Subject: Reagent trough that fills and empties itself, for our pipetting robot

Hello,

Our laboratory customers refill reagent troughs by hand between runs, and overnight runs stop when a trough is empty. We need a syringe pump dispensing system that fills an open trough on the robot's deck from either of two bottles, reagent or buffer, and can empty it to waste for rinsing. We expect to sell 150 a year. It is a premium product: dependable dosing comes before price, though price still counts.

The robot's head dips 96 tips at once, at 9 mm pitch, 99 by 63 mm between the outer tips. The trough should hold at least 150 mL. It must refill with 150 mL within 90 seconds and empty within 30. Single doses go up to 20 mL, set in steps of 5 µL or finer.

On the deck you have 155 by 110 mm and 130 mm of height. At the front of that place stand two posts, 49 mm apart, 4.5 mm across and 5.5 mm high, tapped M3. Anything else stands beside the robot, within 210 mm width, 290 mm depth and 320 mm height, not counting plugs and tubes. The whole system should weigh no more than 8 kg.

Power is 24 V DC at up to 3 A, on a 5.5 by 2.1 mm plug. The robot talks RS-485 through a nine-pin D-sub, which also carries its stop loop; when that loop opens, the motors must lose their supply.

Operators must be able to lift off the trough and change the syringe by hand, without tools, and the trough's tubes must not run out when it is off. The liquids are water-based buffers and detergents. A blocked tube must not burst anything, and drips must not reach the electronics.

Kind regards

The designer's answer:

**Where the pump can stand**

The deck place is small, so I first ask whether everything fits there. A syringe for 20 mL with a barrel of 85 mm and a stroke of 60 mm takes 145 mm lying down. That leaves 10 mm of the 155 for valve and drive. So only the trough and its base go on the deck, and syringe, valve, drive, drain pump and boards go into a box beside the robot.

The bore follows from dose, step and height. At 16 mm, 20 mL needs a stroke of about 100 mm. That adds 40 mm to the barrel and 40 to the travel, and takes a box of 283 mm past 320. At 32 mm the stroke is short, but a step of 0.01 mm displaces 8 µL. I take 23 mm: 415 mm² × 60 mm is 24.9 mL, and 0.01 mm is 4.2 µL.

Could the same syringe also empty the trough? Drawing at an estimated 4 mL/s, 150 mL takes 37.5 s for suction alone, and waste passes through the dosing syringe. I buy a separate diaphragm pump, 1.4 L/min, with a built-in bypass that opens at 2 bar if the waste tube is blocked.

**The plunger and its 300 N**

A NEMA 17 stepper turns a lead screw of 6 mm lead through a 20:30 tooth belt. In half steps that is 600 to the screw's turn, or 0.01 mm each. A motor in line under the screw needs 48 mm of body, 12 of encoder and 24 of shaft. It lifts the shelf by 53 mm and the box to 336 mm, so the motor stands beside the screw, shaft down, with the belt underneath.

Delivering 6 mL/s takes an estimated 0.85 bar, or 35 N, plus some 30 N of seal friction. At its full 1.2 A the motor is good for 150 N, and its stall gives 0.4 N m × 1.5 × 2π × 0.5 / 6 mm = 314 N. At a screw efficiency of 0.6 that becomes 377 N, or 9.1 bar on 415 mm², too much for couplings rated at 8. So a fixed resistor on the drive board holds the motor to two thirds of its current, 0.8 A. The stall then gives at most 251 N, or 6.1 bar behind a blocked tube, and the rated force is 100 N for the 65 of delivery. The encoder stops the motor there, and I choose couplings for 8 bar, and elbows, port nuts and tubes for 10. For the parts I work with 300 N at the plunger, or 7.2 bar. The glass sees 0.72 × (13.75² + 11.5²) / (13.75² − 11.5²) = 4.1 MPa at its bore, against the 7 usually allowed for borosilicate.

The syringe hangs in front of the panel, where it can be changed, so plunger and screw are 55.5 mm apart. Two ball bushings on a 12 mm rod, 58 mm apart, take 300 × 55.5 / 58 = 287 N each, against 590 N static. A ball bearing in a slot of the face plate keeps the carriage from swinging. The arm's neck, 9 by 12 mm, sees 300 × 23 / 216 = 32 MPa where it meets its deeper tail. The sharp corner there can treble that to 96 MPa, against a yield of 276 for 6061-T6; at the rated 100 N it is 32, against some 97 in fatigue.

Valve, shelf and upper block all fasten to one 7 mm face plate, so most of the stall force closes there; a leg under the shelf's rear can pass some of it to the floor. Dowels set the blocks and the valve's angle.

The plunger tip is a PTFE cup with two ribs, the lower one pressed out by an O-ring inside. It snaps over the rod's head with 0.05 mm of play, and the thumb nut under the plunger and the floating lead nut have 0.05 mm each. Together with them it costs 0.15 × 415 = 62 µL at each reversal, besides the play in threads and bearings. So after each filling the controller first pushes 0.5 mm of stroke, or 0.2 mL, back into the bottle, which takes the play up before the dose.

**One rotor instead of three valves**

Three solenoid valves can join both bottles if two open by a fault. A PTFE rotor with one groove cannot. The three outer holes in the valve's body lie 60 degrees apart on a 4 mm radius, and halfway between two of them the groove clears both by 0.4 mm. Disc springs press the rotor with 205 N on 105 mm², or 2 MPa, well above the 0.72 MPa I work with. Turning it takes 205 × 0.1 × 4 mm = 0.08 N m, plus about 0.02 for seal and bearing; the motor is rated at 0.18. Whatever passes the rotor collects in a moat and drips out of a weep hole in front of the panel, and a lip seal guards the bearing. The body is PPSU, milled, with a lapped seat.

**The trough and its waste line**

The opening is 114.5 by 75 mm, which leaves the outer tips' centres 7.7 and 6 mm from the walls. The floor falls 1.5 degrees to the drain. The waste tube dips to the deck before it climbs to the box, and with a plain drain that dip would fill with reagent. So the drain rises inside the trough's wall over a crest 39.2 mm above its underside. With crest and rim 5 mm lower, reagent above about 120 mL would pass the crest and fill the dip all the same. I drill this path from outside and weld four plugs into the mouths.

Two valved quick couplings with thumb latches carry the liquid, and a 5 mm pin locates the far end. The finger hollow lies underneath, between the couplings and in line with them, so the pull acts in line with their drag. The base is black acetal, the trough polypropylene.

**Metal, sheet and volume**

At 150 a year I avoid moulds. Plates and blocks are milled, round parts turned, and the enclosure is laser-cut and bent. The front panel is 8 mm thick, so blind threads from behind keep its face almost free of screws. It holds about 400 cm³: 1.1 kg in aluminium, 3.1 in steel, and the extra 2 kg would break the mass limit. The cover is a U with sides of 280 mm only 186 apart, which closes on the brake's tooling, so most of the left side is a flat sheet welded on. Floating nuts meet its countersunk screws.

**Wiring, assembly and service**

A bent splash wall parts the wet front from the two boards. They face a vented rear lid, and four screws open the way to every board plug and the fuse. Leads from the front pass through three grommets of 18 mm bore, and none of them moves in use. Left open, these bores would let drips through to the boards, so once the plugs are in, a slit rubber seal goes round the leads in each. Encoders, home sensor and the drain pump's motor with its electronics stand on the wet side. A turned polypropylene hood covers each encoder, and half a polycarbonate tube the pump motor. The flag runs through the home sensor's slot, which a hood would block, so I buy that sensor potted. The home sensor gets a six-way plug, too wide for a motor's socket. The interface board switches off motors and pump when the stop loop opens.

I build the plunger drive first, screw it to the panel, then add arm, valve, syringe, valve motor and bulkheads, and fit this front to the chassis. Splash wall, pump and boards follow, and the cover goes on last. For service, with cover and syringe off, two screws behind the face plate free the valve, which pulls off forwards while its motor stays. The belt lies behind a screwed hatch in the floor.

**Check against the brief**

- Tips: met, 114.5 by 75 mm for 99 by 63.
- Trough volume: met, 114.5 × 75 × 19.2 = 165 mL below the crest for the 150 asked, and about 215 mL to the brim (114.5 × 75 × 25). Whether a full trough can siphon through the pump is to be tested; if so, the waste line needs a sprung check valve.
- Refill: 150/4 + 150/6 is 63 s, about 65 with valve turns, of 90; to be tested with the real tubes.
- Emptying: 6.4 s of the 30 at the pump's free flow; to be tested through couplings and crest.
- Dose and step: met, 24.9 − 0.2 = 24.7 mL for 20, and 4.2 µL for 5. Accuracy after a reversal is to be tested.
- Deck space and posts: met, 138 by 96 by 121 mm for 155 by 110 by 130, with sockets 49 mm apart over the posts.
- Box: met as drawn, 186 wide, 257 deep from plunger arm to power switch and 283 high with feet, for 210 by 290 by 320. With the guard it isn't shown yet.
- Mass: estimated at 6.7 to 7.1 kg without the guard, under the limit of 8; to be weighed with it.
- Supply: met, 0.8 + 0.8 + 0.65 A for the motors and 0.12 for the logic, under 2.4 A where 3 are available.
- Host and stop loop: provided for by the socket and the supply switch; to be tested.
- Trough by hand: met in layout, as both couplings are valved; the estimated pull of 20 to 45 N is to be tested.
- Syringe by hand: not met yet, as it isn't safe. The thumb nut and then the cap unscrew without tools, but in between the carriage must be run down under power. The rising thumb nut stops 11 mm below the barrel and can crush a finger, so a clear guard, opened by hand, must cover both within the 33 mm of depth still free, with a switch that cuts the motors' supply. It is shut again while the carriage runs, and the valve's three tubes, which now hang before the barrel, must be led past its side. The guard's hinge, the switch's place and wiring and the tubes' new way are still to be worked out.
- Blocked tube: met by the ratings, to be tested. The plunger's 6.1 bar at most stays below the 8 bar of the fill coupling and its insert and the 10 of elbow, port nuts and tubes. Behind a blocked waste tube the drain pump's bypass opens at 2 bar, against 10 for tube, elbow and bulkhead. The plunger's line has no relief valve.
- Drips: provided for by the splash wall, the seals round the leads, the hoods over encoders and pump motor and the potted home sensor; to be tested.
- Liquids: not shown yet. Strong alkalis attack the FKM O-ring in the syringe's cap, so the buyer must name the detergents; if one is strongly alkaline, that ring must be EPDM. The makers of pump and couplings must confirm their inner parts.
- Price: not costed; parts and labour must be priced before release.

Some weak spots stay open. No sensor reports the level or a missing trough, so a miscount can flood the deck; the buyer must say whether the robot can check both, or sensors must be added. The plunger has no brake, so seal friction and the motor hold it; whether they do with the supply cut is to be tested, and if not, it needs one. The host and pump plugs on the interface board are both four-way and can be swapped, and so can the two motors' plugs and the two encoders' plugs on the drive board. A swap can put the pump's 24 V on the robot's data lines, so each pair needs headers of different widths before release.

The model that follows doesn't have the guard yet. It must be in before anyone runs the pump.

design.py (build123d, millimetres) builds the pieces and their assembly, and ends with product, the parts list, where each made piece names the folder of its shop programs. Its other words: bodies: what moves as one, the first standing still; joins: how the copies of a body hold; joints: a tree, each at 0 in the pose drawn; after: joints that move first; holds_by: the pair that keeps a setting, or hand, or load; stops: copies that meet at the end of a range; couples: gears, screws, belts and cables; cables: drawn only; order: each copy with the way it comes from, and how far; show: about six seconds of the product at work; comes_out: pulls right out; beside: lies by the product; hosted: borne by the machine named in part_of; part_of: the larger machine; yearly: how many are made in a year; spec: the ratings, loads, sizes and flows of such a product; drives: what moves each axis; tools: tool points with their payload; unit: two parts of one bought reducer or screw. Part 1 of 4:

FILE: design.py
"""A syringe pump box that fills and drains a reagent trough on a pipetting robot's deck."""
from collections import namedtuple
from math import cos, hypot, pi, radians, sin, tan

from build123d import *


UP, DOWN, LEFT, RIGHT, FRONT, BACK = (0, 0, 1), (0, 0, -1), (-1, 0, 0), (1, 0, 0), (0, -1, 0), (0, 1, 0)
RISING, HANGING = (Align.CENTER, Align.CENTER, Align.MIN), (Align.CENTER, Align.CENTER, Align.MAX)

# Threads: major diameter, pitch, tap drill, clearance hole
Thread = namedtuple("Thread", "d pitch core clear")
M3, M4, M5, M6 = Thread(3, 0.5, 2.5, 3.4), Thread(4, 0.7, 3.3, 4.5), Thread(5, 0.8, 4.2, 5.5), Thread(6, 1, 5, 6.6)
M8_FINE, M10_FINE, M18_FINE, M20_FINE = Thread(8, 1, 7, 8.2), Thread(10, 1, 9, 10.3), Thread(18, 1, 17, 18.5), Thread(20, 1, 19, 20.5)
UNF = Thread(6.35, 0.907, 5.5, 6.6)  # 1/4-28 UNF, the flat-bottomed laboratory port
G18 = Thread(9.73, 0.907, 8.8, 10)  # G1/8, ISO 228
LEAD_IN, EDGE = 0.4, 0.3
KNURL_TEETH, KNURL_ANGLE, KNURL_DEPTH, KNURL_RIDGE = 48, 30, 0.1, 0.25  # drawn shallower than the wheels roll it, and without the ridges that they raise
DOWEL_D, DOWEL_L, DOWEL_DEPTH = 3, 10, 5.5
DOWEL_TIGHT = DOWEL_D - 0.02

# Ball bearings: bore, inner ring, outside, width
Bearing = namedtuple("Bearing", "bore ring d w")
B625, B626 = Bearing(5, 8.5, 16, 5), Bearing(6, 10.2, 19, 6)
B625_SHAFT, B626_SEAT = B625.bore + 0.006, B626.d - 0.02  # k5 and N7

# Pump box
BOX_W, BOX_D, BOX_H, FOOT_H = 186, 215, 280, 3
BOX_TOP = FOOT_H + BOX_H
PANEL_T, PANEL_R, PANEL_EDGE, PANEL_TAP = 8, 3.5, 0.5, 5.9
SHEET_T, BEND_R = 1.9, 1.9
FLOOR_Z, REAR_Y = FOOT_H + SHEET_T, BOX_D - SHEET_T
AXIS_X, SYRINGE_Y = 71.5, -21  # the syringe's axis; the drive is laid out about AXIS_X
SLOT_W, SLOT_Z = 10, (5.5, 146)
BULKHEAD_X, BULKHEAD_Z = 165.5, (270.5, 244)
LOW_SCREWS = [(40, 15.5), (185.5, 15.5)]  # cover screws (y, z), alike on both sides
REAR_SCREWS = [(200.5, 147 + k * 83) for k in (-1, 0, 1)]
MID_SCREW = (21, 147)
SEAM_Z = BOX_TOP - 25  # the left side is butt-welded on here and ground flush inside and out: the brake can't fold so deep a U
COVER_HOLE, CLINCH_HOLE, SINK_M3, SINK_M4 = 4.2, 4.2, 6.72, 8.96

# Chassis, brackets and splash wall
EAR_PLAY, BRACKET_PLAY = 0.5, 0.3  # a side, under the cover, for the bends and the powder coat; the screws draw its springy sides in with 5 to 30 N
EAR_X, BRACKET_X = SHEET_T + EAR_PLAY, SHEET_T + BRACKET_PLAY
EAR_RELIEF, EAR_SLOPE = 1, 15  # the rear ears' tops slope at 45 degrees, and lead the cover on
CORE_X = (EAR_X + SHEET_T + BEND_R + EAR_RELIEF, BOX_W - EAR_X - SHEET_T - BEND_R - EAR_RELIEF)
FLOAT_HOLE, FLOAT_D, FLOAT_H = 7.4, 9.1, 3.3  # floating clinch nuts, whose threads move 0.4 each way to meet the cover's countersunk screws
LIP_TOP, LIP_SCREW_Z, BOND_X, LIP_SCREW_X = 32, 24, 17, (126, 169)
LIP_WINDOW = (AXIS_X - 13, AXIS_X + 25, 14)  # x from, x to, depth
FLOOR_EAR_Y, FLOOR_EAR_TOP = (13, 209.5), 24
REAR_EAR_Z, REAR_EAR_Y, REAR_TOP = (25, 278), 192, 280.5
FOOT_D, FEET = 16, [(x, y) for x in (18, BOX_W - 18) for y in (23, 195)]
LID_X, LID_Z, LID_R, LID_LAP, LID_INSET = (11, BOX_W - 11), (50, 238), 5, (13, 9), (6, 20)  # over the window to the boards
VENT_W, VENT_L, VENT_PITCH, VENT_COUNT, VENT_Z = 4, 36, 10, 12, 200
VENT_X = [BOX_W / 2 + (k - (VENT_COUNT - 1) / 2) * VENT_PITCH for k in range(VENT_COUNT)]
SOCKET_Z, JACK_X, SWITCH_X, DSUB_X = 40, 45, 72, 112
SWITCH_CUT, DSUB_CUT, DSUB_PITCH, DSUB_HOLE = (19.2, 12.9), (18.6, 11), 25, 3.1  # DE-9 to IEC 60807-3, its window narrowed to leave a web
BRACKET_FOOT, BRACKET_LEG, BRACKET_H, BRACKET_HOLE, BRACKET_PITCH = 22, 21, 24, 15, 12
WALL_X, WALL_Y, WALL_FOOT_Y, WALL_ROOF_Z, WALL_TAB_Z = (8, BOX_W - 8), 136, 116, 258, 279
WALL_SCREW_X, WALL_SCREW_Y, WALL_SCREW_Z = (30, BOX_W / 2, BOX_W - 30), 124, 271
WALL_SLOT = 5.4
GROMMET_D, GROMMET_HOLE, GROMMET_BORE = 26, 22, 18  # a 6-way plug, 16.3 over its corners, passes beside two leads

# Plunger drive
STROKE, OVERRUN, BELOW_TOP, LEAD = 60, 1, 6, 6
LOWEST = BELOW_TOP - STROKE - OVERRUN
FACE_T, FACE_W, FACE_Z, FACE_R = 7, 94, (34, 279), 3
FACE_SCREWS = [(x, z) for x in (-42.5, 42.5) for z in (60, 115, 265)]
TRACK_W, TRACK_Z = B625.d + 0.1, (47, 166)
ROD_D, ROD_X, SCREW_X, ROD_Y = 12, -16.5, 16.5, 32
BLOCK_X, BLOCK_FRONT, BLOCK_R = (-32, 40), PANEL_T + FACE_T - ROD_Y, 2
BLOCK_SCREW_X, BLOCK_DOWEL_X, BLOCK_TAP = (-26, 34), (-17, 25), 10.2
SHELF_Z, SHELF_T, SHELF_BACK = 36, 10, 82
UPPER_Z, UPPER_T, UPPER_BACK = 214, 16, 26
BEARING_RELIEF = 13
RETAINER_L, RETAINER_W, RETAINER_PITCH = 38, 28, 28
NEMA_W, NEMA_PITCH, NEMA_PILOT, NEMA_SHAFT, NEMA_SHAFT_L, NEMA_TAP = 42.3, 31, 22, 5, 24, 4.5  # NEMA 17
NEMA_HOLES = [(a * NEMA_PITCH / 2, b * NEMA_PITCH / 2) for a in (-1, 1) for b in (-1, 1)]
PLUNGER_MOTOR_L, VALVE_MOTOR_L, ENCODER_L, LEAD_OUT, FLAT = 48, 34, 12, 25, 0.5
BELT_CENTRES, BELT_TAKE_UP, BELT_W, BELT_BACK, BELT_PITCH = 54.9, 3, 6, 0.75, 2  # GT2, 80 teeth
MOTOR_TEETH, SCREW_TEETH, PULLEY_L, PULLEY_FACE, PULLEY_SET = 20, 30, 16, 7.5, 12.75
SPACER_D, SPACER_L, WHEEL_D, WHEEL_T = 9.5, 4, 30, 5
PULLEY_TOP = SHELF_Z - SPACER_L
WHEEL_Z = PULLEY_TOP - PULLEY_L - WHEEL_T
HATCH_AT, HATCH_OPENING, HATCH_SIZE, HATCH_R, HATCH_PITCH = (AXIS_X + SCREW_X, 66), (44, 88), (66, 98), 5, 55  # under the belt
CLIP_Y, CLIP_T, CLIP_W, CLIP_DROP, CLIP_TAP, SENSOR_LEAD = 14, 1, 8, 6.5, 6, 2.4
CLIP_EYE = (-CLIP_DROP, 0, CLIP_T + SENSOR_LEAD / 2 + 0.05)
LEG_AT, LEG_AF, LEG_L, LEG_TAP = (-22, 72), 10, SHELF_Z - FLOOR_Z, 8
CARRIAGE_Z = SHELF_Z + SHELF_T - LOWEST
CARRIAGE_H, CARRIAGE_W, CARRIAGE_X, CARRIAGE_R = 90, 32, (-30.5, 30), 2
LUG_X, LUG_H = 7.5, 44
# Two LM12UU, 58 apart, take the plunger's 55.5 lever: 96 N each at the rated 100 N and 287 N at the 300 N that the parts are worked out for, of 410 N dynamic and 590 N static
BUSH_D, BUSH_L, BUSH_RELIEF = 21, 30, 14
BUSH_SEAT, BUSH_DEPTH = BUSH_D + 0.03, CARRIAGE_H - 2
NUT_D, NUT_HOLE, NUT_FLANGE, NUT_PITCH, NUT_TAP = 15, 16, (16, 30, 5), 22, 6
GROOVE_DEPTH, GROOVE_PLAY, ROLLER_Z, ROLLER_Y = 2, 0.06, 50, PANEL_T + 1
PIN_SHANK, PIN_COLLAR = 10, 7.5
FLAG_T, FLAG_SCREW_Y, FLAG_SCREW_Z, FLAG_SLOT, FLAG_TAP = 1.21, 11.5, (62, 76), 7.4, 6
FLAG_OUTLINE = [(6.5, 55, 1), (16.5, 55, 1), (16.5, 86, 1), (-5, 86, 1), (-5, 99, 0.5), (-13, 99, 0.5), (-13, 78, 1), (6.5, 78, 2)]
SENSOR_X, SENSOR_Z, SENSOR_PITCH = CARRIAGE_X[0] - FLAG_T / 2, 204, 19

# Arm
ARM_Z, ARM_D, ARM_H, NECK_W, NECK_R = 105, 31, 12, 9, 3.5
TAIL_END = ROD_Y - CARRIAGE_W / 2 + GROOVE_DEPTH - SYRINGE_Y
TAIL_L, TAIL_H, TAIL_SCREW_Z, TAIL_TAP = 16, 30, (7, 24), 11.2
STUD_L, STUD_OUT = 16, 4.5  # for the plunger's ring

# Valve
VALVE_OFFSET, VALVE_Z = 5.5, 255
VALVE_X = AXIS_X + VALVE_OFFSET
VALVE_W, VALVE_D, VALVE_LOW, VALVE_HIGH, VALVE_R, VALVE_EDGE_R = 25, 28, -15.5, 20.5, 3, 1.5
PORT_X, PORT_PITCH, PORT_DEPTH, PORT_TAP, PORT_THREAD = 5.5, 10.7, 8, 6.5, 5
PORT_NUT_D, PORT_NUT_H, PORT_NUT_GAP, PORT_NUT_CONE = 10, 3.5, 0.3, 0.8
# Its inside
PASSAGE_D, PORT_ANGLE, PORT_RADIUS, SEAT_D, SEAT_DEPTH, SEAT_TAP = 1.5, 60, 4, 14, 8, 6.2
MOAT_DEPTH, WEEP_D, WEEP_DEPTH, WEEP_Y = SEAT_DEPTH + 1, 2, 7, 0.25 - SEAT_DEPTH  # what passes the rotor drips out underneath, in front of the panel
VALVE_SCREWS, VALVE_TAP = [(-8.5, 16), (9, -12.2)], 11
VALVE_PIN_AT, VALVE_PIN_D, VALVE_PIN_L, VALVE_PIN_DEPTH = (7.5, 15.5), 4, 20, 5.5  # sets the syringe upright
ROTOR_D, ROTOR_T, ROTOR_FACE, ROTOR_RELIEF, ROTOR_FLAT, CHANNEL_W, CHANNEL_DEPTH = 15.8, 5, 12, 0.5, 0.9, 1.6, 1.2
KEY_SLOT, KEY_W, KEY_DEPTH, KEY_OFFSET = 3, 2.95, 2, 1.5  # off the axis, so that the rotor goes in one way only
STEM_DISC_D, STEM_DISC_T, STEM_COLLAR, STEM_D, STEM_END, STEM_TAPER = 15, 2, 8, 4.98, 34.5, 1.5
BLADE_L, BLADE_FLAT, BLADE_PLAY = 7, 1, 0.05  # the stem's end slides out of its coupling, and in again one way only
DISC_Y = ROTOR_T - SEAT_DEPTH
# The lip seal is pressed from behind into a seat of its own, against a web that parts it from the stem's disc; it ends under the step to the bearing's bore
WEB_Y, WEB_T, WEB_HOLE = DISC_Y + STEM_DISC_T + 1, 1.5, 10
LIP_SEAL_D, LIP_SEAL_W, LIP_SEAL_Y, LIP_SEAL_SUNK = 14, 4, WEB_Y + WEB_T, 0.5
CUP_STEP, BEARING_FLOAT = LIP_SEAL_Y + LIP_SEAL_W + LIP_SEAL_SUNK, 1  # bearing and stem are free to follow the rotor's wear by so much
VALVE_BEARING_Y = CUP_STEP + BEARING_FLOAT
# Eight disc springs in series, 8 high when free, press the rotor's 105 mm2 with 205 N: 2 MPa, against the 0.72 MPa that the parts are worked out for
SPRING_D, SPRING_BORE, SPRING_T, SPRING_DISCS, SPRING_FITTED = 15, 5.2, 0.5, 8, 6
# The spring cap goes in last, and loads the discs as it is screwed down to its flange
SPRING_CAP_Y = VALVE_BEARING_Y + B625.w + SPRING_FITTED
SPRING_CAP_D, SPRING_CAP_AF, SPRING_CAP_HOLE, SPRING_CAP_NECK, SPRING_CAP_IN, SPRING_CAP_FLANGE, THREAD_RELIEF = 21.5, 19, 7, 16.5, 5.1, 3, 1.6
CUP_D, CUP_END, CUP_AF, CUP_FLAT_L, CUP_NECK, CUP_GUIDE, CUP_TAP = 22, SPRING_CAP_Y + SPRING_CAP_IN, 20, 4, 18.5, 16, 7
CUP_CORE_Y = CUP_END - CUP_TAP - 2 * M18_FINE.pitch
CUP_PILOT, CUP_CLEAR = CUP_D + 0.05, CUP_D + 0.6
COUPLING_D, COUPLING_Y, COUPLING_L, COUPLING_HUB, COUPLING_MOUTH = 14, 27.8, 18, 7, 6.5
COUPLING_SET, COUPLING_SLOT = COUPLING_L - COUPLING_HUB / 2, (-B625.bore / 2 - BLADE_PLAY, BLADE_FLAT + BLADE_PLAY)
PLATE_T, PLATE_W, PLATE_TOP, PLATE_R, PLATE_SCREW_X, PLATE_DOWEL_X, PLATE_TAP = 5, 44, 22, 3, 16, 7, 8.2
PLATE_FIX_Z = UPPER_Z + UPPER_T / 2 - VALVE_Z
# Each passage runs from the seat to the floor of its port; the last two are the syringe's
PORTS = [(PORT_X, -VALVE_D, k * PORT_PITCH) for k in (1, 0, -1)]
PASSAGES = [((PORT_RADIUS * cos(radians(k * PORT_ANGLE)), -SEAT_DEPTH, PORT_RADIUS * sin(radians(k * PORT_ANGLE))), (PORT_X, PORT_DEPTH - VALVE_D, k * PORT_PITCH)) for k in (1, 0, -1)]
PASSAGES += [((0, -SEAT_DEPTH, 0), (-VALVE_OFFSET, SYRINGE_Y, 2))]
SYRINGE_PORT, SYRINGE_DEPTH, SYRINGE_THREAD, PASSAGE_OVER = (-VALVE_OFFSET, SYRINGE_Y, VALVE_LOW), 14.5, 13, 0.8
PASSAGES += [((*SYRINGE_PORT[:2], VALVE_LOW + SYRINGE_DEPTH), PASSAGES[-1][1])]

# Syringe, 25 mL
GLASS_D, GLASS_BORE, GLASS_L, GLASS_MOUTH = 27.5, 23, 85, 0.5
GLASS_SEAT = GLASS_D + 0.3  # room for the epoxy; the liner centres the glass by its bore
SEAL_D = GLASS_BORE + 0.08  # the ribs, in a bore held to 0.01; an O-ring inside the tip keeps them pressed out as the PTFE cools and wears
CAP_Z, CAP_D, CAP_H, CAP_DEPTH = 227.5, 30, 9.5, 6
CAP_PORT = VALVE_Z + VALVE_LOW - CAP_Z
CAP_NOSE, CAP_THREAD, LINER_STEM, LINER_FLANGE, FLARE_T = 5.2, 10.5, 3.5, 1, 0.8  # the nose squeezes the liner's flared end on the port's floor, with thread to spare
# O-rings: bore, cord, and the root, width and middle of the groove
ORing = namedtuple("ORing", "bore cord root width z")
LINER_RING, TIP_RING = ORing(20.5, 1.5, 20.6, 2.15, 2.5), ORing(16, 2, 16.4, 2.65, 7.7)
RIM_D, RIM_H, RIM_LIP, RIM_BORE = 29.5, 2.8, 0.8, 24
GLASS_Z = CAP_Z + CAP_DEPTH - LINER_FLANGE - GLASS_L
TIP_H, TIP_BODY, RIB_W, RIB_PITCH = 11.5, 21.6, 1.6, 2.9
TIP_Z = CAP_Z - BELOW_TOP - TIP_H
TIP_BORE, TIP_BORE_L, TIP_LIP, TIP_LIP_L, LIP_PLAY, HEAD_CONE = 19.6, 10, 19, 2, 0.05, 7  # the lip snaps under the rod's head just before the crown seats
BLEED_D, BLEED_MOUTH, BLEED_DROP, BLEED_OVER = 2.5, 4, 20, 1.5  # the air under the tip leaves down the head's centre hole and out at the back of the shank
RING_D, RING_H, RING_FOOT_D, RING_FOOT_H, RING_RECESS_D, RING_RECESS = 31, 12.7, 28, 1.2, 25.5, 2
SWIVEL_D, SWIVEL_L, SWIVEL_PLAY, SWIVEL_FLOAT, RING_TAP = 5, 3, 0.05, 0.5, 6  # the ring turns on a shoulder screw, on which the plunger floats
RING_Z = ARM_Z + ARM_H
PLUNGER_D, COLLAR_D, PLUNGER_FOOT, PLUNGER_TAP = 13, 21, 10, 8.5
COLLAR_Z, PLUNGER_L = RING_H - RING_RECESS, TIP_Z - RING_Z
RING_WEB_Z = COLLAR_Z - SWIVEL_L + SWIVEL_PLAY

# Drain pump
PUMP_AT, MOUNT_D, MOUNT_H = (147, 52), 10, 10
PUMP_W, PUMP_L, PUMP_H, PUMP_CASE_L, PUMP_MOTOR_D, PUMP_AXIS_Z, PUMP_PORT_Z = 40.2, 90.5, 102.2, 37.5, 42, 22, 71
PUMP_HOLES = [(a * 32.1 / 2, b * 27.1 / 2) for a in (-1, 1) for b in (-1, 1)]
PUMP_Z = FLOOR_Z + MOUNT_H
G18_L, ELBOW_D, ELBOW_OUT, ELBOW_L, PUSH_IN = 7, 9.5, 9.5, 16, 11

# Deck unit: u runs along it, v across it
DECK_AT, DECK_TURN = (9.2, -215.5), 63.3
DECK_L, DECK_W, DECK_R, DECK_EDGE = 138, 96, 5, 0.5
STEP_U, STEP_H, STEP_CHAMFER, BASE_H, LAND_H, LAND_INSET = 40, 47.5, 2.5, 74, 2, 8
POCKET_V, POCKET_Z, POCKET_DEPTH, POCKET_R, FLOOR_R = (10, 86), (10.5, 36), 10, 6, 3
DECK_SCREWS = [(3.5, DECK_W / 2 + k * 24.5) for k in (-1, 1)]
DECK_SOCKET = (4.6, 6)  # over the robot deck's two tapped posts, 4.5 across and 5.5 high, onto which the screws draw the base down
NOTCH_U, NOTCH_H, BASE_WALL = (102.5, 123), 20.5, 12
DRAIN_AT, FILL_AT = [(28.5, DECK_W / 2 + k * 36.5) for k in (-1, 1)]
HOLLOW_H, NUT_WELL_D, NUT_WELL_H = 31, 19.5, 40  # a 13 mm socket reaches each coupling's lock nut
SHANK_L, SHANK_FLAT, SHANK_HOLE, SHANK_PLAY = 18, 4.3, 10.2, 0.05  # the flat keeps the thumb latch to the front
HOLLOW = [(18, 4, 5), (39, 4, 5), (39, BASE_WALL, 2), (130, BASE_WALL, 5), (130, DECK_W - BASE_WALL, 5), (39, DECK_W - BASE_WALL, 2), (39, DECK_W - 4, 5), (18, DECK_W - 4, 5)]
LOCATOR_AT, LOCATOR_D, LOCATOR_L, LOCATOR_DEPTH, LOCATOR_HOLE = (120, DECK_W / 2), 5, 16, 10, (5.2, 8)
TROUGH_Z, TROUGH_H = BASE_H + LAND_H, 45
WELL_U, WELL_V, WELL_R, WELL_DEPTH = (18, 132.5), (18, 93), 5, 24
WELL_FALL, GUTTER_R, GUTTER_DEPTH, GUTTER_END = 1.5, 3.97, (1.7, 0.4), 124
GRIP_L, GRIP_W, GRIP_Z, GRIP_DEPTH, GRIP_R = 50, 10, 30, 6, 4
LIFT_W, LIFT_L, LIFT_DEPTH = 16, 36, 4  # underneath, for two fingers in line with the couplings
DUCT_D, DUCT_LOW, DUCT_HIGH, RISER_U, SUMP_V = 4, 7.7, 41.2, 15.5, 24.5  # 165 mL stay below the crest
PLUG_D, PLUG_HEAD, PLUG_L, PLUG_TIGHT, PLUG_SUNK, DUCT_OVER, TROUGH_TAP = 4.5, 3, 4.5, 0.2, 0.2, 1.5, 8.5
COUPLER_AF, COUPLER_CORNERS, COUPLER_D, COUPLER_H, COUPLER_BORE, COUPLER_NECK = 17.5, 19.3, 16.5, 16, 8, 6
LATCH_Z, LATCH_T, LATCH_W, LATCH_PAD, LATCH_OUT, LATCH_TRAVEL = 14, 0.8, 11.4, 10.5, 10.7, 1.3
PAD_T, PAD_CROWN_R, INSERT_HEX, INSERT_CHAMFER = 2, 16, 9.5, 1
COUPLER_GAP = TROUGH_Z - STEP_H
THIN_TUBE, THICK_TUBE = 3, 4.8

# Boards and their 2.5 mm plugs
BOARD_T, BOARD_INSET, BOARD_HOLE, BOARD_R, STANDOFF_L = 1.6, 5, 3.2, 2, 10
DRIVE_BOARD, DRIVE_BOARD_AT = (110, 80), (BOX_W / 2, 180)
INTERFACE_BOARD, INTERFACE_BOARD_AT = (76, 54), (132, 99)  # it stands on end
XH_PITCH, XH_W, XH_H, XH_PLUG_H = 2.5, 5.75, 7, 9.8  # JST XH
DRIVE_SOCKETS = {"plunger motor": (4, 12, -33), "plunger encoder": (5, -12, -33), "home": (6, 31.5, -33), "valve motor": (4, 20, 33), "valve encoder": (5, -6, 33), "link": (8, -32, 33)}  # ways, x, y
INTERFACE_SOCKETS = {"supply": (2, -20, -20), "host": (4, -2, -20), "pump": (4, 18, -20), "link": (8, 8, 20)}
GROMMETS = {"plunger": (AXIS_X + SCREW_X, 96), "valve": (112, 238), "pump": (PUMP_AT[0], PUMP_Z + PUMP_AXIS_Z + 12)}
LEADS = {"plunger": [(0, -3, 3), (2.5, 2, 3), (-2.5, 2, SENSOR_LEAD)], "valve": [(2.5, 1, 3), (-2.5, -1, 3)], "pump": [(0, 0, 3)]}  # in each grommet: x, z, diameter
LEAD_SEAL_L = 3
ENCODER_D, HOOD_T, HOOD_SLOT, PUMP_HOOD = 30, 1.5, (15.2, 10), (22, 75)  # against drips; the pump's hood runs from its head to 3 past the motor

# Turned profiles: (diameter, z) or (diameter, z, chamfer), rising along the axis
PIN_SEAT = ROD_Y - CARRIAGE_W / 2 + GROOVE_DEPTH - ROLLER_Y
ROLLER_PIN = [(B625_SHAFT, 0, EDGE), (B625_SHAFT, B625.w), (PIN_COLLAR, B625.w), (PIN_COLLAR, PIN_SEAT), (B625.bore + 0.03, PIN_SEAT), (B625.bore + 0.03, PIN_SEAT + PIN_SHANK, LEAD_IN)]
SPACER = [(SPACER_D, 0, 0.2), (SPACER_D, SPACER_L, 0.2)]
SPACER_BORE = 6.1
WHEEL = [(WHEEL_D, 0, 0.5), (WHEEL_D, WHEEL_T, 0.5)]
ROTOR = [(ROTOR_FACE, 0), (ROTOR_FACE, ROTOR_RELIEF), (ROTOR_D, ROTOR_RELIEF, 0.2), (ROTOR_D, ROTOR_T, EDGE)]
COUPLING = [(COUPLING_D, 0, EDGE), (COUPLING_D, COUPLING_L, EDGE)]
STEM = [(STEM_DISC_D, DISC_Y - KEY_DEPTH + 0.2, EDGE), (STEM_DISC_D, DISC_Y + STEM_DISC_T, EDGE), (STEM_COLLAR, DISC_Y + STEM_DISC_T), (STEM_COLLAR, VALVE_BEARING_Y - STEM_TAPER), (STEM_COLLAR - 1, VALVE_BEARING_Y), (B625_SHAFT, VALVE_BEARING_Y), (B625_SHAFT, VALVE_BEARING_Y + B625.w), (STEM_D, VALVE_BEARING_Y + B625.w + 1), (STEM_D, STEM_END, LEAD_IN)]
CUP = [(CUP_NECK, 0.5 - SEAT_DEPTH, EDGE), (CUP_NECK, -PORT_THREAD), (M20_FINE.d, 0.75 - PORT_THREAD), (M20_FINE.d, -THREAD_RELIEF), (CUP_NECK, -THREAD_RELIEF), (CUP_NECK, 0), (CUP_D, 0, 0.2), (CUP_D, CUP_END, 0.5)]
CUP_FRONT = [(CUP_GUIDE, 0.5 - SEAT_DEPTH, EDGE), (CUP_GUIDE, WEB_Y), (WEB_HOLE, WEB_Y)]
CUP_BACK = [(WEB_HOLE, LIP_SEAL_Y), (LIP_SEAL_D, LIP_SEAL_Y), (LIP_SEAL_D, CUP_STEP, LEAD_IN), (B625.d + 0.02, CUP_STEP), (B625.d + 0.02, CUP_CORE_Y - 1), (M18_FINE.core, CUP_CORE_Y)]
CUP_THREAD = [(M18_FINE.core, CUP_END - CUP_TAP), (M18_FINE.d, CUP_END - CUP_TAP), (M18_FINE.d, CUP_END)]
SPRING_CAP = [(M18_FINE.d, 0, 0.7), (M18_FINE.d, SPRING_CAP_IN - THREAD_RELIEF), (SPRING_CAP_NECK, SPRING_CAP_IN - THREAD_RELIEF), (SPRING_CAP_NECK, SPRING_CAP_IN), (SPRING_CAP_D, SPRING_CAP_IN, 0.2), (SPRING_CAP_D, SPRING_CAP_IN + SPRING_CAP_FLANGE, 0.5)]
CAP = [(CAP_D, 0, EDGE), (CAP_D, CAP_H, 0.5), (UNF.d, CAP_H), (UNF.d, CAP_PORT + CAP_THREAD - 0.6), (CAP_NOSE, CAP_PORT + CAP_THREAD), (CAP_NOSE, CAP_PORT + SYRINGE_DEPTH - FLARE_T, 0.2)]
CAP_INSIDE = [(GLASS_SEAT, 0, 0.2), (GLASS_SEAT, CAP_DEPTH), (LINER_STEM, CAP_DEPTH), (LINER_STEM, CAP[-1][1])]
LINER = [(GLASS_BORE - 0.04, 0, EDGE), (GLASS_BORE - 0.04, CAP_DEPTH - LINER_FLANGE), (GLASS_D - 0.5, CAP_DEPTH - LINER_FLANGE), (GLASS_D - 0.5, CAP_DEPTH), (LINER_STEM - 0.04, CAP_DEPTH), (LINER_STEM - 0.04, CAP[-1][1])]
FLARE = [(CAP_NOSE, CAP[-1][1]), (CAP_NOSE, CAP_PORT + SYRINGE_DEPTH)]
RIM = [(RIM_D, 0, 0.5), (RIM_D, RIM_H, EDGE)]
RIM_INSIDE = [(RIM_BORE, 0), (RIM_BORE, RIM_LIP), (GLASS_SEAT, RIM_LIP), (GLASS_SEAT, RIM_H)]
RIBS = [(TIP_H - k * RIB_PITCH - RIB_W, TIP_H - k * RIB_PITCH) for k in (1, 0)]
TIP = [(TIP_BODY, 0, EDGE), *[p for low, high in RIBS for p in ((TIP_BODY, low), (SEAL_D, low), (SEAL_D, high, LEAD_IN), (TIP_BODY, high))][:-1]]
TIP_INSIDE = [(TIP_LIP, 0, LEAD_IN), (TIP_LIP, TIP_LIP_L), (TIP_BORE, TIP_LIP_L), (TIP_BORE, TIP_BORE_L)]
RING = [(RING_FOOT_D, 0, 0.2), (RING_FOOT_D, RING_FOOT_H), (RING_D, RING_FOOT_H, EDGE), (RING_D, RING_H, 0.5)]
RING_INSIDE = [(M10_FINE.d, 0), (M10_FINE.d, RING_TAP), (M10_FINE.core, RING_TAP), (M10_FINE.core, RING_WEB_Z), (SWIVEL_D + 2 * SWIVEL_FLOAT, RING_WEB_Z), (SWIVEL_D + 2 * SWIVEL_FLOAT, COLLAR_Z), (RING_RECESS_D, COLLAR_Z), (RING_RECESS_D, RING_H, EDGE)]
HEAD = [(d, PLUNGER_L + z, *edge) for d, z, *edge in ((PLUNGER_D, -HEAD_CONE), (TIP_LIP - 0.1, 0), (TIP_LIP - 0.1, TIP_LIP_L + LIP_PLAY), (TIP_BORE - 0.04, TIP_LIP_L + LIP_PLAY), (TIP_BORE - 0.04, TIP_BORE_L, 0.5))]
BLEED_Z = HEAD[-1][1] - BLEED_DROP
PLUNGER = [(PLUNGER_FOOT, COLLAR_Z), (PLUNGER_FOOT, COLLAR_Z + EDGE), (COLLAR_D, COLLAR_Z + EDGE), (COLLAR_D, RING_H, 0.5), (PLUNGER_D, RING_H), *HEAD]
PLUG = [(DUCT_D - 0.1, -PLUG_L, LEAD_IN), (DUCT_D - 0.1, -PLUG_HEAD), (PLUG_D + PLUG_TIGHT, -PLUG_HEAD, 0.2), (PLUG_D + PLUG_TIGHT, 0)]


# ---------------------------------------------------------------- features that many pieces share
def facing(way, points):
    """A place at each point, with its z axis along way."""
    return [Plane(origin=p, z_dir=way).location for p in points]


def across(y):
    """The upright plane at y; its sketch has x to the right and z up, and extrudes toward the front."""
    return Plane.XZ.offset(-y)


def span(values):
    return values[1] - values[0]


def middle(values):
    return (values[0] + values[1]) / 2


def bore(d, depth):
    Cylinder(d / 2, depth, align=HANGING, mode=Mode.SUBTRACT)


def sink(d, mouth):
    Cone(d / 2, mouth / 2, (mouth - d) / 2, align=HANGING, mode=Mode.SUBTRACT)


def seat(d, depth):
    """A fitting bore with its lead-in."""
    bore(d, depth)
    sink(d, d + 2 * LEAD_IN)


def drilled_depth(thread, depth):
    return depth + 1.5 * thread.pitch


def tapped(thread, depth):
    """A blind thread, with the tap drill running on under it."""
    bore(thread.d, depth)
    bore(thread.core, drilled_depth(thread, depth))


def dowel_hole(d, depth):
    """A blind reamed hole, with the drill running on under it."""
    seat(d, depth)
    bore(d - 0.2, depth + 1)


def plate(plane, us, vs, radius=0):
    """A rectangle from us[0] to us[1] and vs[0] to vs[1]."""
    with BuildSketch(plane) as sketch:
        with Locations((middle(us), middle(vs))):
            RectangleRounded(span(us), span(vs), radius) if radius else Rectangle(span(us), span(vs))
    return sketch.sketch


def upright_slot(plane, x, width, zs):
    with BuildSketch(plane) as sketch:
        with Locations((x, middle(zs))):
            SlotOverall(span(zs), width, rotation=90)
    return sketch.sketch


def outline(plane, corners):
    """A polygon through corners (u, v, radius)."""
    with BuildSketch(plane) as sketch:
        Polygon(*[c[:2] for c in corners], align=None)
        for u, v, radius in corners:
            fillet(sketch.vertices().sort_by_distance((u, v, 0))[0], radius)
    return sketch.sketch


def folded(plane, points):
    """The section of a bent sheet whose middle runs through points."""
    with BuildSketch(plane) as sketch:
        with BuildLine():
            FilletPolyline(*points, radius=BEND_R + SHEET_T / 2)
        trace(line_width=SHEET_T)
    return sketch.sketch


def broken(profile, end_d):
    """A turned profile with its chamfers drawn out; its end faces run toward the diameter end_d."""
    points = [(end_d, profile[0][1]), *profile, (end_d, profile[-1][1])]
    result = []
    for before, (d, z, *size), after in zip(points, points[1:], points[2:]):
        for other in (before, after) if size else ():
            length = hypot((other[0] - d) / 2, other[1] - z)
            result.append((d + (other[0] - d) * size[0] / length, z + (other[1] - z) * size[0] / length))
        result += [] if size else [(d, z)]
    return result


def half_section(profile, inside=False):
    """What lies between a turned profile and the z axis."""
    points = [(d / 2, z) for d, z in broken(profile, 1000 if inside else 0)]
    with BuildSketch(Plane.XZ) as sketch:
        Polygon((0, points[0][1]), *points, (0, points[-1][1]), align=None)
    return sketch.sketch


def hexagon(z, across_flats, corners=0):
    """A hexagon with two flats square to x, its corners turned off to a diameter."""
    with BuildSketch(Plane.XY.offset(z)) as sketch:
        RegularPolygon(across_flats / 2, 6, major_radius=False, rotation=30)
        if corners:
            Circle(corners / 2, mode=Mode.INTERSECT)
    return sketch.sketch


def flats(width, zs, offset=0):
    """Leaves a tongue of that width across x, from zs[0] to zs[1]."""
    with Locations(*[(offset + side * (width / 2 + 10), 0, middle(zs)) for side in (-1, 1)]):
        Box(20, 40, span(zs), mode=Mode.SUBTRACT)


def flat_side(x, zs):
    """Takes off what lies beyond x, from zs[0] to zs[1]."""
    extrude(plate(Plane.XY.offset(zs[0]), (x, x + 20), (-20, 20)), span(zs), mode=Mode.SUBTRACT)


def groove_sides(ring, z=0):
    return z + ring.z - ring.width / 2, z + ring.z + ring.width / 2


def groove(ring, z=0):
    """The groove for an O-ring, round the z axis."""
    revolve(plate(Plane.XZ, (ring.root / 2, ring.root / 2 + 2 * ring.cord), groove_sides(ring, z)), mode=Mode.SUBTRACT)


def knurl(d, zs):
    """A diamond knurl: staggered rows of dents between zs[0] and zs[1]."""
    pitch = pi * d / KNURL_TEETH
    rise, half = pitch / 2 / tan(radians(KNURL_ANGLE)), (pitch - KNURL_RIDGE) / 2
    rows = int(span(zs) / rise) - 1
    with BuildPart(mode=Mode.PRIVATE) as dent:
        with BuildSketch(Plane.YZ.offset(d / 2)):
            Polygon((half, 0), (0, half * 2 * rise / pitch), (-half, 0), (0, -half * 2 * rise / pitch), align=None)
        loft([*dent.pending_faces, Vertex(d / 2 - KNURL_DEPTH, 0, 0)])
    with Locations(*[Location((0, 0, middle(zs) + (k - (rows - 1) / 2) * rise), (0, 0, k * 180 / KNURL_TEETH)) for k in range(rows)]), PolarLocations(0, KNURL_TEETH):
        add(dent.part, mode=Mode.SUBTRACT)


def board_holes(size):
    return [(a * (size[0] / 2 - BOARD_INSET), b * (size[1] / 2 - BOARD_INSET)) for a in (-1, 1) for b in (-1, 1)]


def well_floor(v):
    """Height of the trough's floor above its underside."""
    return TROUGH_H - WELL_DEPTH - (WELL_V[1] - v) * tan(radians(WELL_FALL))


# Hole patterns that two pieces share
SIDE_NUTS = LOW_SCREWS + REAR_SCREWS
COVER_SCREWS = [*SIDE_NUTS, MID_SCREW]
BRACKET_SCREWS = [(x, MID_SCREW[1] + k * BRACKET_PITCH / 2) for x in (BRACKET_X + BRACKET_HOLE, BOX_W - BRACKET_X - BRACKET_HOLE) for k in (-1, 1)]
PANEL_TAPS = [(AXIS_X + x, z) for x, z in FACE_SCREWS] + BRACKET_SCREWS + [(x, LIP_SCREW_Z) for x in LIP_SCREW_X]
BLOCK_LEVELS = (SHELF_Z + SHELF_T / 2, UPPER_Z + UPPER_T / 2)
BLOCK_SCREWS = [(x, z) for z in BLOCK_LEVELS for x in BLOCK_SCREW_X]
BLOCK_DOWELS = [(x, z) for z in BLOCK_LEVELS for x in BLOCK_DOWEL_X]
SENSOR_SCREWS = [(SENSOR_X + k * SENSOR_PITCH / 2, SENSOR_Z) for k in (-1, 1)]
RETAINER_SCREWS = [(SCREW_X + k * RETAINER_PITCH / 2, 0) for k in (-1, 1)]
MOTOR_SCREWS = [(SCREW_X + x, BELT_CENTRES + y) for x, y in NEMA_HOLES]
NUT_SCREWS = [(SCREW_X, k * NUT_PITCH / 2) for k in (-1, 1)]
PUMP_SCREWS = [(PUMP_AT[0] + x, PUMP_AT[1] + y) for x, y in PUMP_HOLES]
HATCH_SCREWS = [(HATCH_AT[0] + k * HATCH_PITCH / 2, HATCH_AT[1]) for k in (-1, 1)]
LEG_SCREW = (AXIS_X + LEG_AT[0], ROD_Y + LEG_AT[1])
DSUB_SCREWS = [(DSUB_X + k * DSUB_PITCH / 2, SOCKET_Z) for k in (-1, 1)]
DRIVE_STANDOFFS = [(DRIVE_BOARD_AT[0] + x, DRIVE_BOARD_AT[1] + z) for x, z in board_holes(DRIVE_BOARD)]
INTERFACE_STANDOFFS = [(INTERFACE_BOARD_AT[0] + x, INTERFACE_BOARD_AT[1] + z) for z, x in board_holes(INTERFACE_BOARD)]
LID_SCREWS = [(x, z) for x in (LID_X[0] + LID_INSET[0], LID_X[1] - LID_INSET[0]) for z in (LID_Z[0] + LID_INSET[1], LID_Z[1] - LID_INSET[1])]
REAR_WINDOW = [(low + lap, high - lap) for (low, high), lap in zip((LID_X, LID_Z), LID_LAP)]
VALVE_PIN = (VALVE_OFFSET + VALVE_PIN_AT[0], VALVE_Z + VALVE_PIN_AT[1])
# The gooseneck keeps reagent from running into the waste line: (mouth, way out, depth) of each plugged drilling
DUCTS = [((0, SUMP_V, DUCT_LOW), LEFT, DRAIN_AT[0] + DUCT_OVER), ((RISER_U, 0, DUCT_LOW), FRONT, SUMP_V + DUCT_OVER),
         ((RISER_U, DRAIN_AT[1], 0), DOWN, DUCT_HIGH), ((0, DRAIN_AT[1], DUCT_HIGH), LEFT, DRAIN_AT[0] + DUCT_OVER)]
GUTTER = [(u, SUMP_V, well_floor(SUMP_V) - depth + GUTTER_R) for u, depth in zip((DRAIN_AT[0], GUTTER_END), GUTTER_DEPTH)]


# ---------------------------------------------------------------- the box
def make_front_panel():
    with BuildPart() as part:
        extrude(plate(across(PANEL_T), (0, BOX_W), (FOOT_H, BOX_TOP), PANEL_R), PANEL_T)
        extrude(upright_slot(across(PANEL_T), AXIS_X, SLOT_W, SLOT_Z), PANEL_T, mode=Mode.SUBTRACT)
        chamfer(part.faces().sort_by(Axis.Y)[0].edges(), PANEL_EDGE)
        with Locations(*facing(FRONT, [(VALVE_X, 0, VALVE_Z)])):
            seat(CUP_CLEAR, PANEL_T)
        with Locations(*facing(FRONT, [(BULKHEAD_X, 0, z) for z in BULKHEAD_Z])):
            Hole(M10_FINE.clear / 2)
        with Locations(*facing(FRONT, [(VALVE_X + x, 0, VALVE_Z + z) for x, z in VALVE_SCREWS] + [(BOND_X, 0, LIP_SCREW_Z)])):
            Hole(M3.clear / 2)
        with Locations(*facing(FRONT, [(AXIS_X + VALVE_PIN[0], 0, VALVE_PIN[1])])):
            Hole(M4.clear / 2)
        with Locations(*facing(BACK, [(x, PANEL_T, z) for x, z in PANEL_TAPS])):
            tapped(M3, PANEL_TAP)
    return part.part


def cover_holes(x, way):
    with Locations(*facing(way, [(x, y, z) for y, z in COVER_SCREWS])):
        bore(COVER_HOLE, SHEET_T)
        sink(COVER_HOLE, SINK_M3)


def make_cover():
    half = SHEET_T / 2
    with BuildPart() as part:
        extrude(folded(across(PANEL_T), [(half, SEAM_Z), (half, BOX_TOP - half), (BOX_W - half, BOX_TOP - half), (BOX_W - half, FOOT_H)]), BOX_D - PANEL_T, dir=BACK)
        cover_holes(BOX_W, RIGHT)
    return part.part


def make_cover_side():
    with BuildPart() as part:
        extrude(plate(Plane.YZ, (PANEL_T, BOX_D), (FOOT_H, SEAM_Z)), SHEET_T)
        cover_holes(0, LEFT)
    return part.part


def make_chassis():
    half = SHEET_T / 2
    floor, rear, left, right = FOOT_H + half, BOX_D - half, EAR_X + half, BOX_W - EAR_X - half
    with BuildPart() as part:
        extrude(folded(Plane.YZ.offset(CORE_X[0]), [(PANEL_T + half, LIP_TOP), (PANEL_T + half, floor), (rear, floor), (rear, REAR_TOP)]), span(CORE_X), dir=RIGHT)
        extrude(folded(across(FLOOR_EAR_Y[0]), [(left, FLOOR_EAR_TOP), (left, floor), (right, floor), (right, FLOOR_EAR_TOP)]), span(FLOOR_EAR_Y), dir=BACK)
        extrude(folded(Plane.XY.offset(REAR_EAR_Z[0]), [(left, REAR_EAR_Y), (left, rear), (right, rear), (right, REAR_EAR_Y)]), span(REAR_EAR_Z), dir=UP)
        with BuildSketch(Plane.YZ):
            Polygon((REAR_EAR_Y, REAR_EAR_Z[1] - EAR_SLOPE), (REAR_EAR_Y + EAR_SLOPE, REAR_EAR_Z[1]), (REAR_EAR_Y, REAR_EAR_Z[1]), align=None)
        extrude(amount=BOX_W, dir=RIGHT, mode=Mode.SUBTRACT)
        extrude(plate(Plane.XY, LIP_WINDOW[:2], (0, LIP_WINDOW[2]), 2), LIP_TOP, mode=Mode.SUBTRACT)
        for x, way in ((EAR_X, LEFT), (BOX_W - EAR_X, RIGHT)):
            with Locations(*facing(way, [(x, y, z) for y, z in SIDE_NUTS])):
                bore(FLOAT_HOLE, SHEET_T)
        for d, xs in ((CLINCH_HOLE, [BOND_X]), (M3.clear, LIP_SCREW_X)):
            with Locations(*facing(FRONT, [(x, PANEL_T, LIP_SCREW_Z) for x in xs])):
                bore(d, SHEET_T)
        for d, points in ((M3.clear, PUMP_SCREWS), (M4.clear, [LEG_SCREW]), (CLINCH_HOLE, HATCH_SCREWS)):
            with Locations(*[(x, y, FLOOR_Z) for x, y in points]):
                bore(d, SHEET_T)
        with BuildSketch(Plane.XY.offset(FOOT_H)):
            with Locations(HATCH_AT):
                RectangleRounded(*HATCH_OPENING, HATCH_R)
            with Locations(*[(x, WALL_SCREW_Y) for x in WALL_SCREW_X]):
                SlotOverall(WALL_SLOT, M3.clear, rotation=90)
        extrude(amount=SHEET_T, mode=Mode.SUBTRACT)
        with BuildSketch(across(BOX_D)):
            for d, points in ((DSUB_HOLE, DSUB_SCREWS), (CLINCH_HOLE, LID_SCREWS), (M8_FINE.clear, [(JACK_X, SOCKET_Z)])):
                with Locations(*points):
                    Circle(d / 2)
            with Locations(*[(x, WALL_SCREW_Z) for x in WALL_SCREW_X]):
                SlotOverall(WALL_SLOT, M3.clear, rotation=90)
            with Locations((SWITCH_X, SOCKET_Z)):
                Rectangle(*SWITCH_CUT)
            with Locations((DSUB_X, SOCKET_Z)):
                RectangleRounded(*DSUB_CUT, 2)
        extrude(amount=SHEET_T, mode=Mode.SUBTRACT)
        extrude(plate(across(BOX_D), *REAR_WINDOW, LID_R), SHEET_T, mode=Mode.SUBTRACT)
    return part.part


def make_rear_lid():
    """Both boards face it, with their plugs, screws and fuse."""
    with BuildPart() as part:
        extrude(plate(across(BOX_D + SHEET_T), LID_X, LID_Z, LID_R), SHEET_T)
        with BuildSketch(across(BOX_D + SHEET_T)):
            with Locations(*LID_SCREWS):
                Circle(M3.clear / 2)
            with Locations(*[(x, VENT_Z) for x in VENT_X]):
                SlotOverall(VENT_L, VENT_W, rotation=90)
        extrude(amount=SHEET_T, mode=Mode.SUBTRACT)
    return part.part


def make_hatch():
    """The belt's fixed guard. With the supply unplugged, a hex key takes it off to tension the belt or turn the thumbwheel."""
    with BuildPart() as part:
        with BuildSketch():
            RectangleRounded(*HATCH_SIZE, HATCH_R)
        extrude(amount=SHEET_T)
        with Locations(*facing(DOWN, [(k * HATCH_PITCH / 2, 0, 0) for k in (-1, 1)])):
            bore(COVER_HOLE, SHEET_T)
            sink(COVER_HOLE, SINK_M3)
    return part.part


def make_splash_wall():
    half = SHEET_T / 2
    foot, wall, roof, tab = FLOOR_Z + half, WALL_Y + half, WALL_ROOF_Z - half, REAR_Y - half
    with BuildPart() as part:
        extrude(folded(Plane.YZ.offset(WALL_X[0]), [(WALL_FOOT_Y, foot), (wall, foot), (wall, roof), (tab, roof), (tab, WALL_TAB_Z)]), span(WALL_X), dir=RIGHT)
        with Locations(*facing(DOWN, [(x, WALL_SCREW_Y, FLOOR_Z) for x in WALL_SCREW_X]), *facing(BACK, [(x, REAR_Y, WALL_SCREW_Z) for x in WALL_SCREW_X])):
            bore(CLINCH_HOLE, SHEET_T)
        for d, points in ((CLINCH_HOLE, DRIVE_STANDOFFS + INTERFACE_STANDOFFS), (GROMMET_HOLE, GROMMETS.values())):
            with Locations(*facing(FRONT, [(x, WALL_Y, z) for x, z in points])):
                bore(d, SHEET_T)
    return part.part


def make_cover_bracket():
    half = SHEET_T / 2
    with BuildPart() as part:
        extrude(folded(Plane.XY, [(BRACKET_FOOT, half), (half, half), (half, BRACKET_LEG)]), BRACKET_H / 2, both=True)
        with Locations(*facing(FRONT, [(BRACKET_HOLE, 0, k * BRACKET_PITCH / 2) for k in (-1, 1)])):
            bore(M3.clear, SHEET_T)
        with Locations(*facing(LEFT, [(0, MID_SCREW[0] - PANEL_T, 0)])):
            bore(FLOAT_HOLE, SHEET_T)
    return part.part

# ---------------------------------------------------------------- plunger drive
def make_face_plate():
    with BuildPart() as part:
        extrude(plate(across(FACE_T), (-FACE_W / 2, FACE_W / 2), FACE_Z, FACE_R), FACE_T)
        extrude(upright_slot(across(FACE_T), 0, TRACK_W, TRACK_Z), FACE_T, mode=Mode.SUBTRACT)
        with Locations(*facing(FRONT, [(VALVE_OFFSET, 0, VALVE_Z)])):
            seat(CUP_PILOT, FACE_T)
        for d, points in ((M3.d, SENSOR_SCREWS), (M3.clear, FACE_SCREWS + [(VALVE_OFFSET + x, VALVE_Z + z) for x, z in VALVE_SCREWS])):
            with Locations(*facing(FRONT, [(x, 0, z) for x, z in points])):
                Hole(d / 2)
        for d, points in ((DOWEL_TIGHT, BLOCK_DOWELS), (VALVE_PIN_D - 0.02, [VALVE_PIN])):
            with Locations(*facing(FRONT, [(x, 0, z) for x, z in points])):
                Hole(d / 2)
        with Locations(*facing(FRONT, [(x, 0, z) for x, z in BLOCK_SCREWS])):
            CounterSinkHole(M4.clear / 2, SINK_M4 / 2, counter_sink_angle=90)
    return part.part


def block_fixings(thickness):
    """What shelf and upper block share: screws and dowels to the face plate, and the guide rod's bore with its set screw."""
    with Locations(*facing(FRONT, [(x, BLOCK_FRONT, thickness / 2) for x in BLOCK_SCREW_X])):
        tapped(M4, BLOCK_TAP)
    with Locations(*facing(FRONT, [(x, BLOCK_FRONT, thickness / 2) for x in BLOCK_DOWEL_X])):
        dowel_hole(DOWEL_D + 0.02, DOWEL_DEPTH)
    with Locations((ROD_X, 0, thickness)):
        seat(ROD_D + 0.02, thickness)
    with Locations(*facing(LEFT, [(BLOCK_X[0], 0, thickness / 2)])):
        bore(M4.d, ROD_X - BLOCK_X[0])
    with Locations(*facing(DOWN, [(SCREW_X, 0, 0)])):
        seat(B626_SEAT, B626.w)
        bore(BEARING_RELIEF, thickness)


def make_shelf():
    with BuildPart() as part:
        extrude(plate(Plane.XY, BLOCK_X, (BLOCK_FRONT, SHELF_BACK), BLOCK_R), SHELF_T)
        block_fixings(SHELF_T)
        with BuildSketch():
            with Locations((SCREW_X, BELT_CENTRES)):
                SlotCenterToCenter(BELT_TAKE_UP, NEMA_PILOT + 0.2, rotation=90)
            with Locations(*MOTOR_SCREWS):
                SlotCenterToCenter(BELT_TAKE_UP, M3.clear, rotation=90)
            with Locations(LEG_AT):
                Circle(M4.clear / 2)
            with Locations(*RETAINER_SCREWS):
                Circle(M3.d / 2)
        extrude(amount=SHELF_T, mode=Mode.SUBTRACT)
    return part.part


def make_upper_block():
    with BuildPart() as part:
        extrude(plate(Plane.XY, BLOCK_X, (BLOCK_FRONT, UPPER_BACK), BLOCK_R), UPPER_T)
        block_fixings(UPPER_T)
        with Locations(*facing(BACK, [(VALVE_OFFSET + k * PLATE_SCREW_X, UPPER_BACK, UPPER_T / 2) for k in (-1, 1)])):
            tapped(M4, PLATE_TAP)
        with Locations(*facing(BACK, [(VALVE_OFFSET + k * PLATE_DOWEL_X, UPPER_BACK, UPPER_T / 2) for k in (-1, 1)])):
            dowel_hole(DOWEL_D + 0.02, DOWEL_DEPTH)
        with Locations(*facing(LEFT, [(BLOCK_X[0], CLIP_Y, UPPER_T / 2)])):
            tapped(M3, CLIP_TAP)
    return part.part


def make_motor_plate():
    with BuildPart() as part:
        extrude(plate(across(PLATE_T), (-PLATE_W / 2, PLATE_W / 2), (UPPER_Z - VALVE_Z, PLATE_TOP), PLATE_R), PLATE_T)
        with Locations(*facing(BACK, [(0, PLATE_T, 0)])):
            seat(NEMA_PILOT + 0.05, PLATE_T)
        for d, points in ((M3.clear, NEMA_HOLES), (M4.clear, [(k * PLATE_SCREW_X, PLATE_FIX_Z) for k in (-1, 1)]), (DOWEL_TIGHT, [(k * PLATE_DOWEL_X, PLATE_FIX_Z) for k in (-1, 1)])):
            with Locations(*facing(BACK, [(x, PLATE_T, z) for x, z in points])):
                Hole(d / 2)
    return part.part


def make_carriage():
    half = CARRIAGE_W / 2
    with BuildPart() as part:
        extrude(plate(across(half), CARRIAGE_X, (0, CARRIAGE_H), CARRIAGE_R), CARRIAGE_W)
        extrude(plate(Plane.XY.offset(LUG_H), (LUG_X, CARRIAGE_X[1]), (-half, half)), CARRIAGE_H, mode=Mode.SUBTRACT)
        with Locations((0, -half, 0)):
            Box(NECK_W + GROOVE_PLAY, 2 * GROOVE_DEPTH, CARRIAGE_H, align=RISING, mode=Mode.SUBTRACT)
        with Locations((ROD_X, 0, CARRIAGE_H)):
            seat(BUSH_SEAT, BUSH_DEPTH)
            Hole(BUSH_RELIEF / 2)
        with Locations((SCREW_X, 0, LUG_H)):
            bore(NUT_HOLE, LUG_H)
        with Locations(*[(x, y, LUG_H) for x, y in NUT_SCREWS]):
            tapped(M3, NUT_TAP)
        with Locations(*facing(FRONT, [(0, GROOVE_DEPTH - half, ARM_Z - CARRIAGE_Z + z) for z in TAIL_SCREW_Z])):
            Hole(M4.clear / 2)
        with Locations(*facing(FRONT, [(0, GROOVE_DEPTH - half, ROLLER_Z)])):
            dowel_hole(B625.bore, PIN_SHANK + 1)
        with Locations(*facing(LEFT, [(CARRIAGE_X[0], FLAG_SCREW_Y, z) for z in FLAG_SCREW_Z])):
            tapped(M3, FLAG_TAP)
    return part.part


def make_arm():
    with BuildPart() as part:
        with BuildSketch() as plan:
            Circle(ARM_D / 2)
            Rectangle(NECK_W, TAIL_END, align=(Align.CENTER, Align.MIN))
            fillet(plan.vertices().filter_by_position(Axis.Y, 1, ARM_D / 2), NECK_R)
        extrude(amount=ARM_H)
        extrude(plate(Plane.XY, (-NECK_W / 2, NECK_W / 2), (TAIL_END - TAIL_L, TAIL_END)), TAIL_H)
        Hole(M10_FINE.d / 2)
        with Locations(*facing(BACK, [(0, TAIL_END, z) for z in TAIL_SCREW_Z])):
            tapped(M4, TAIL_TAP)
    return part.part


def make_bearing_retainer():
    with BuildPart() as part:
        with BuildSketch():
            RectangleRounded(RETAINER_L, RETAINER_W, 4)
            Circle(BEARING_RELIEF / 2, mode=Mode.SUBTRACT)
            with GridLocations(RETAINER_PITCH, 0, 2, 1):
                Circle(M3.clear / 2, mode=Mode.SUBTRACT)
        extrude(amount=SHEET_T)
    return part.part


def make_flag():
    with BuildPart() as part:
        extrude(outline(Plane.XY, FLAG_OUTLINE), FLAG_T)
        with BuildSketch():
            with Locations(*[(FLAG_SCREW_Y, z) for z in FLAG_SCREW_Z]):
                SlotOverall(FLAG_SLOT, M3.clear, rotation=90)
        extrude(amount=FLAG_T, mode=Mode.SUBTRACT)
    return part.part


def make_roller_pin():
    with BuildPart() as part:
        revolve(half_section(ROLLER_PIN))
    return part.part


def make_spacer():
    with BuildPart() as part:
        revolve(half_section(SPACER))
        Hole(SPACER_BORE / 2)
    return part.part


def make_thumbwheel():
    """The nut that clamps pulley, spacer and thrust bearing; its knurled rim is drawn plain"""
    with BuildPart() as part:
        revolve(half_section(WHEEL))
        Hole(M6.d / 2)
    return part.part


def make_encoder_hood():
    """z = 0 is the motor's rear face; the slot lets the encoder's lead out."""
    with BuildPart() as part:
        Cylinder(ENCODER_D / 2 + HOOD_T, ENCODER_L + HOOD_T, align=HANGING)
        Cylinder(ENCODER_D / 2, ENCODER_L, align=HANGING, mode=Mode.SUBTRACT)
        with Locations((0, ENCODER_D / 2, 0)):
            Box(HOOD_SLOT[0], ENCODER_D / 2, HOOD_SLOT[1], align=HANGING, mode=Mode.SUBTRACT)
    return part.part


def make_pump_hood():
    """Half a tube, over the pump's motor."""
    with BuildPart() as part:
        with BuildSketch(Plane.XY.offset(PUMP_HOOD[0])):
            Circle(PUMP_MOTOR_D / 2 + HOOD_T)
            Circle(PUMP_MOTOR_D / 2, mode=Mode.SUBTRACT)
            Rectangle(2 * PUMP_MOTOR_D, PUMP_MOTOR_D, align=(Align.CENTER, Align.MIN), mode=Mode.SUBTRACT)
        extrude(amount=span(PUMP_HOOD))
    return part.part


def make_leg():
    with BuildPart() as part:
        with BuildSketch():
            RegularPolygon(LEG_AF / 2, 6, major_radius=False)
        extrude(amount=LEG_L)
        with Locations(*facing(DOWN, [(0, 0, 0)]), (0, 0, LEG_L)):
            tapped(M4, LEG_TAP)
    return part.part


# ---------------------------------------------------------------- valve
def make_valve_body():
    with BuildPart() as part:
        extrude(plate(across(0), (-VALVE_W / 2, VALVE_W / 2), (VALVE_LOW, VALVE_HIGH), VALVE_R), VALVE_D)
        fillet(part.faces().sort_by(Axis.Y)[0].edges(), VALVE_EDGE_R)
        for places, tap, depth in ((facing(FRONT, PORTS), PORT_TAP, PORT_DEPTH), (facing(DOWN, [SYRINGE_PORT]), SYRINGE_THREAD, SYRINGE_DEPTH)):
            with Locations(*places):
                bore(UNF.d, tap)
                bore(UNF.core, depth)
        with Locations(*facing(BACK, [(0, 0, 0)])):
            bore(M20_FINE.d, SEAT_TAP)
            bore(M20_FINE.core, SEAT_DEPTH)
        with BuildSketch(across(0)):
            Circle(M20_FINE.core / 2)
            Circle(SEAT_D / 2, mode=Mode.SUBTRACT)
        extrude(amount=MOAT_DEPTH, mode=Mode.SUBTRACT)
        with Locations(*facing(DOWN, [(0, WEEP_Y, VALVE_LOW)])):
            bore(WEEP_D, WEEP_DEPTH)
        with Locations(*facing(BACK, [(x, 0, z) for x, z in VALVE_SCREWS])):
            tapped(M3, VALVE_TAP)
        with Locations(*facing(BACK, [(VALVE_PIN_AT[0], 0, VALVE_PIN_AT[1])])):
            dowel_hole(VALVE_PIN_D + 0.02, VALVE_PIN_DEPTH)
        for start, end in PASSAGES:
            run = Vector(end) - Vector(start)
            with Locations(*facing(run, [Vector(start) + run / 2])):
                Cylinder(PASSAGE_D / 2, run.length + 2 * PASSAGE_OVER, mode=Mode.SUBTRACT)
    return part.part
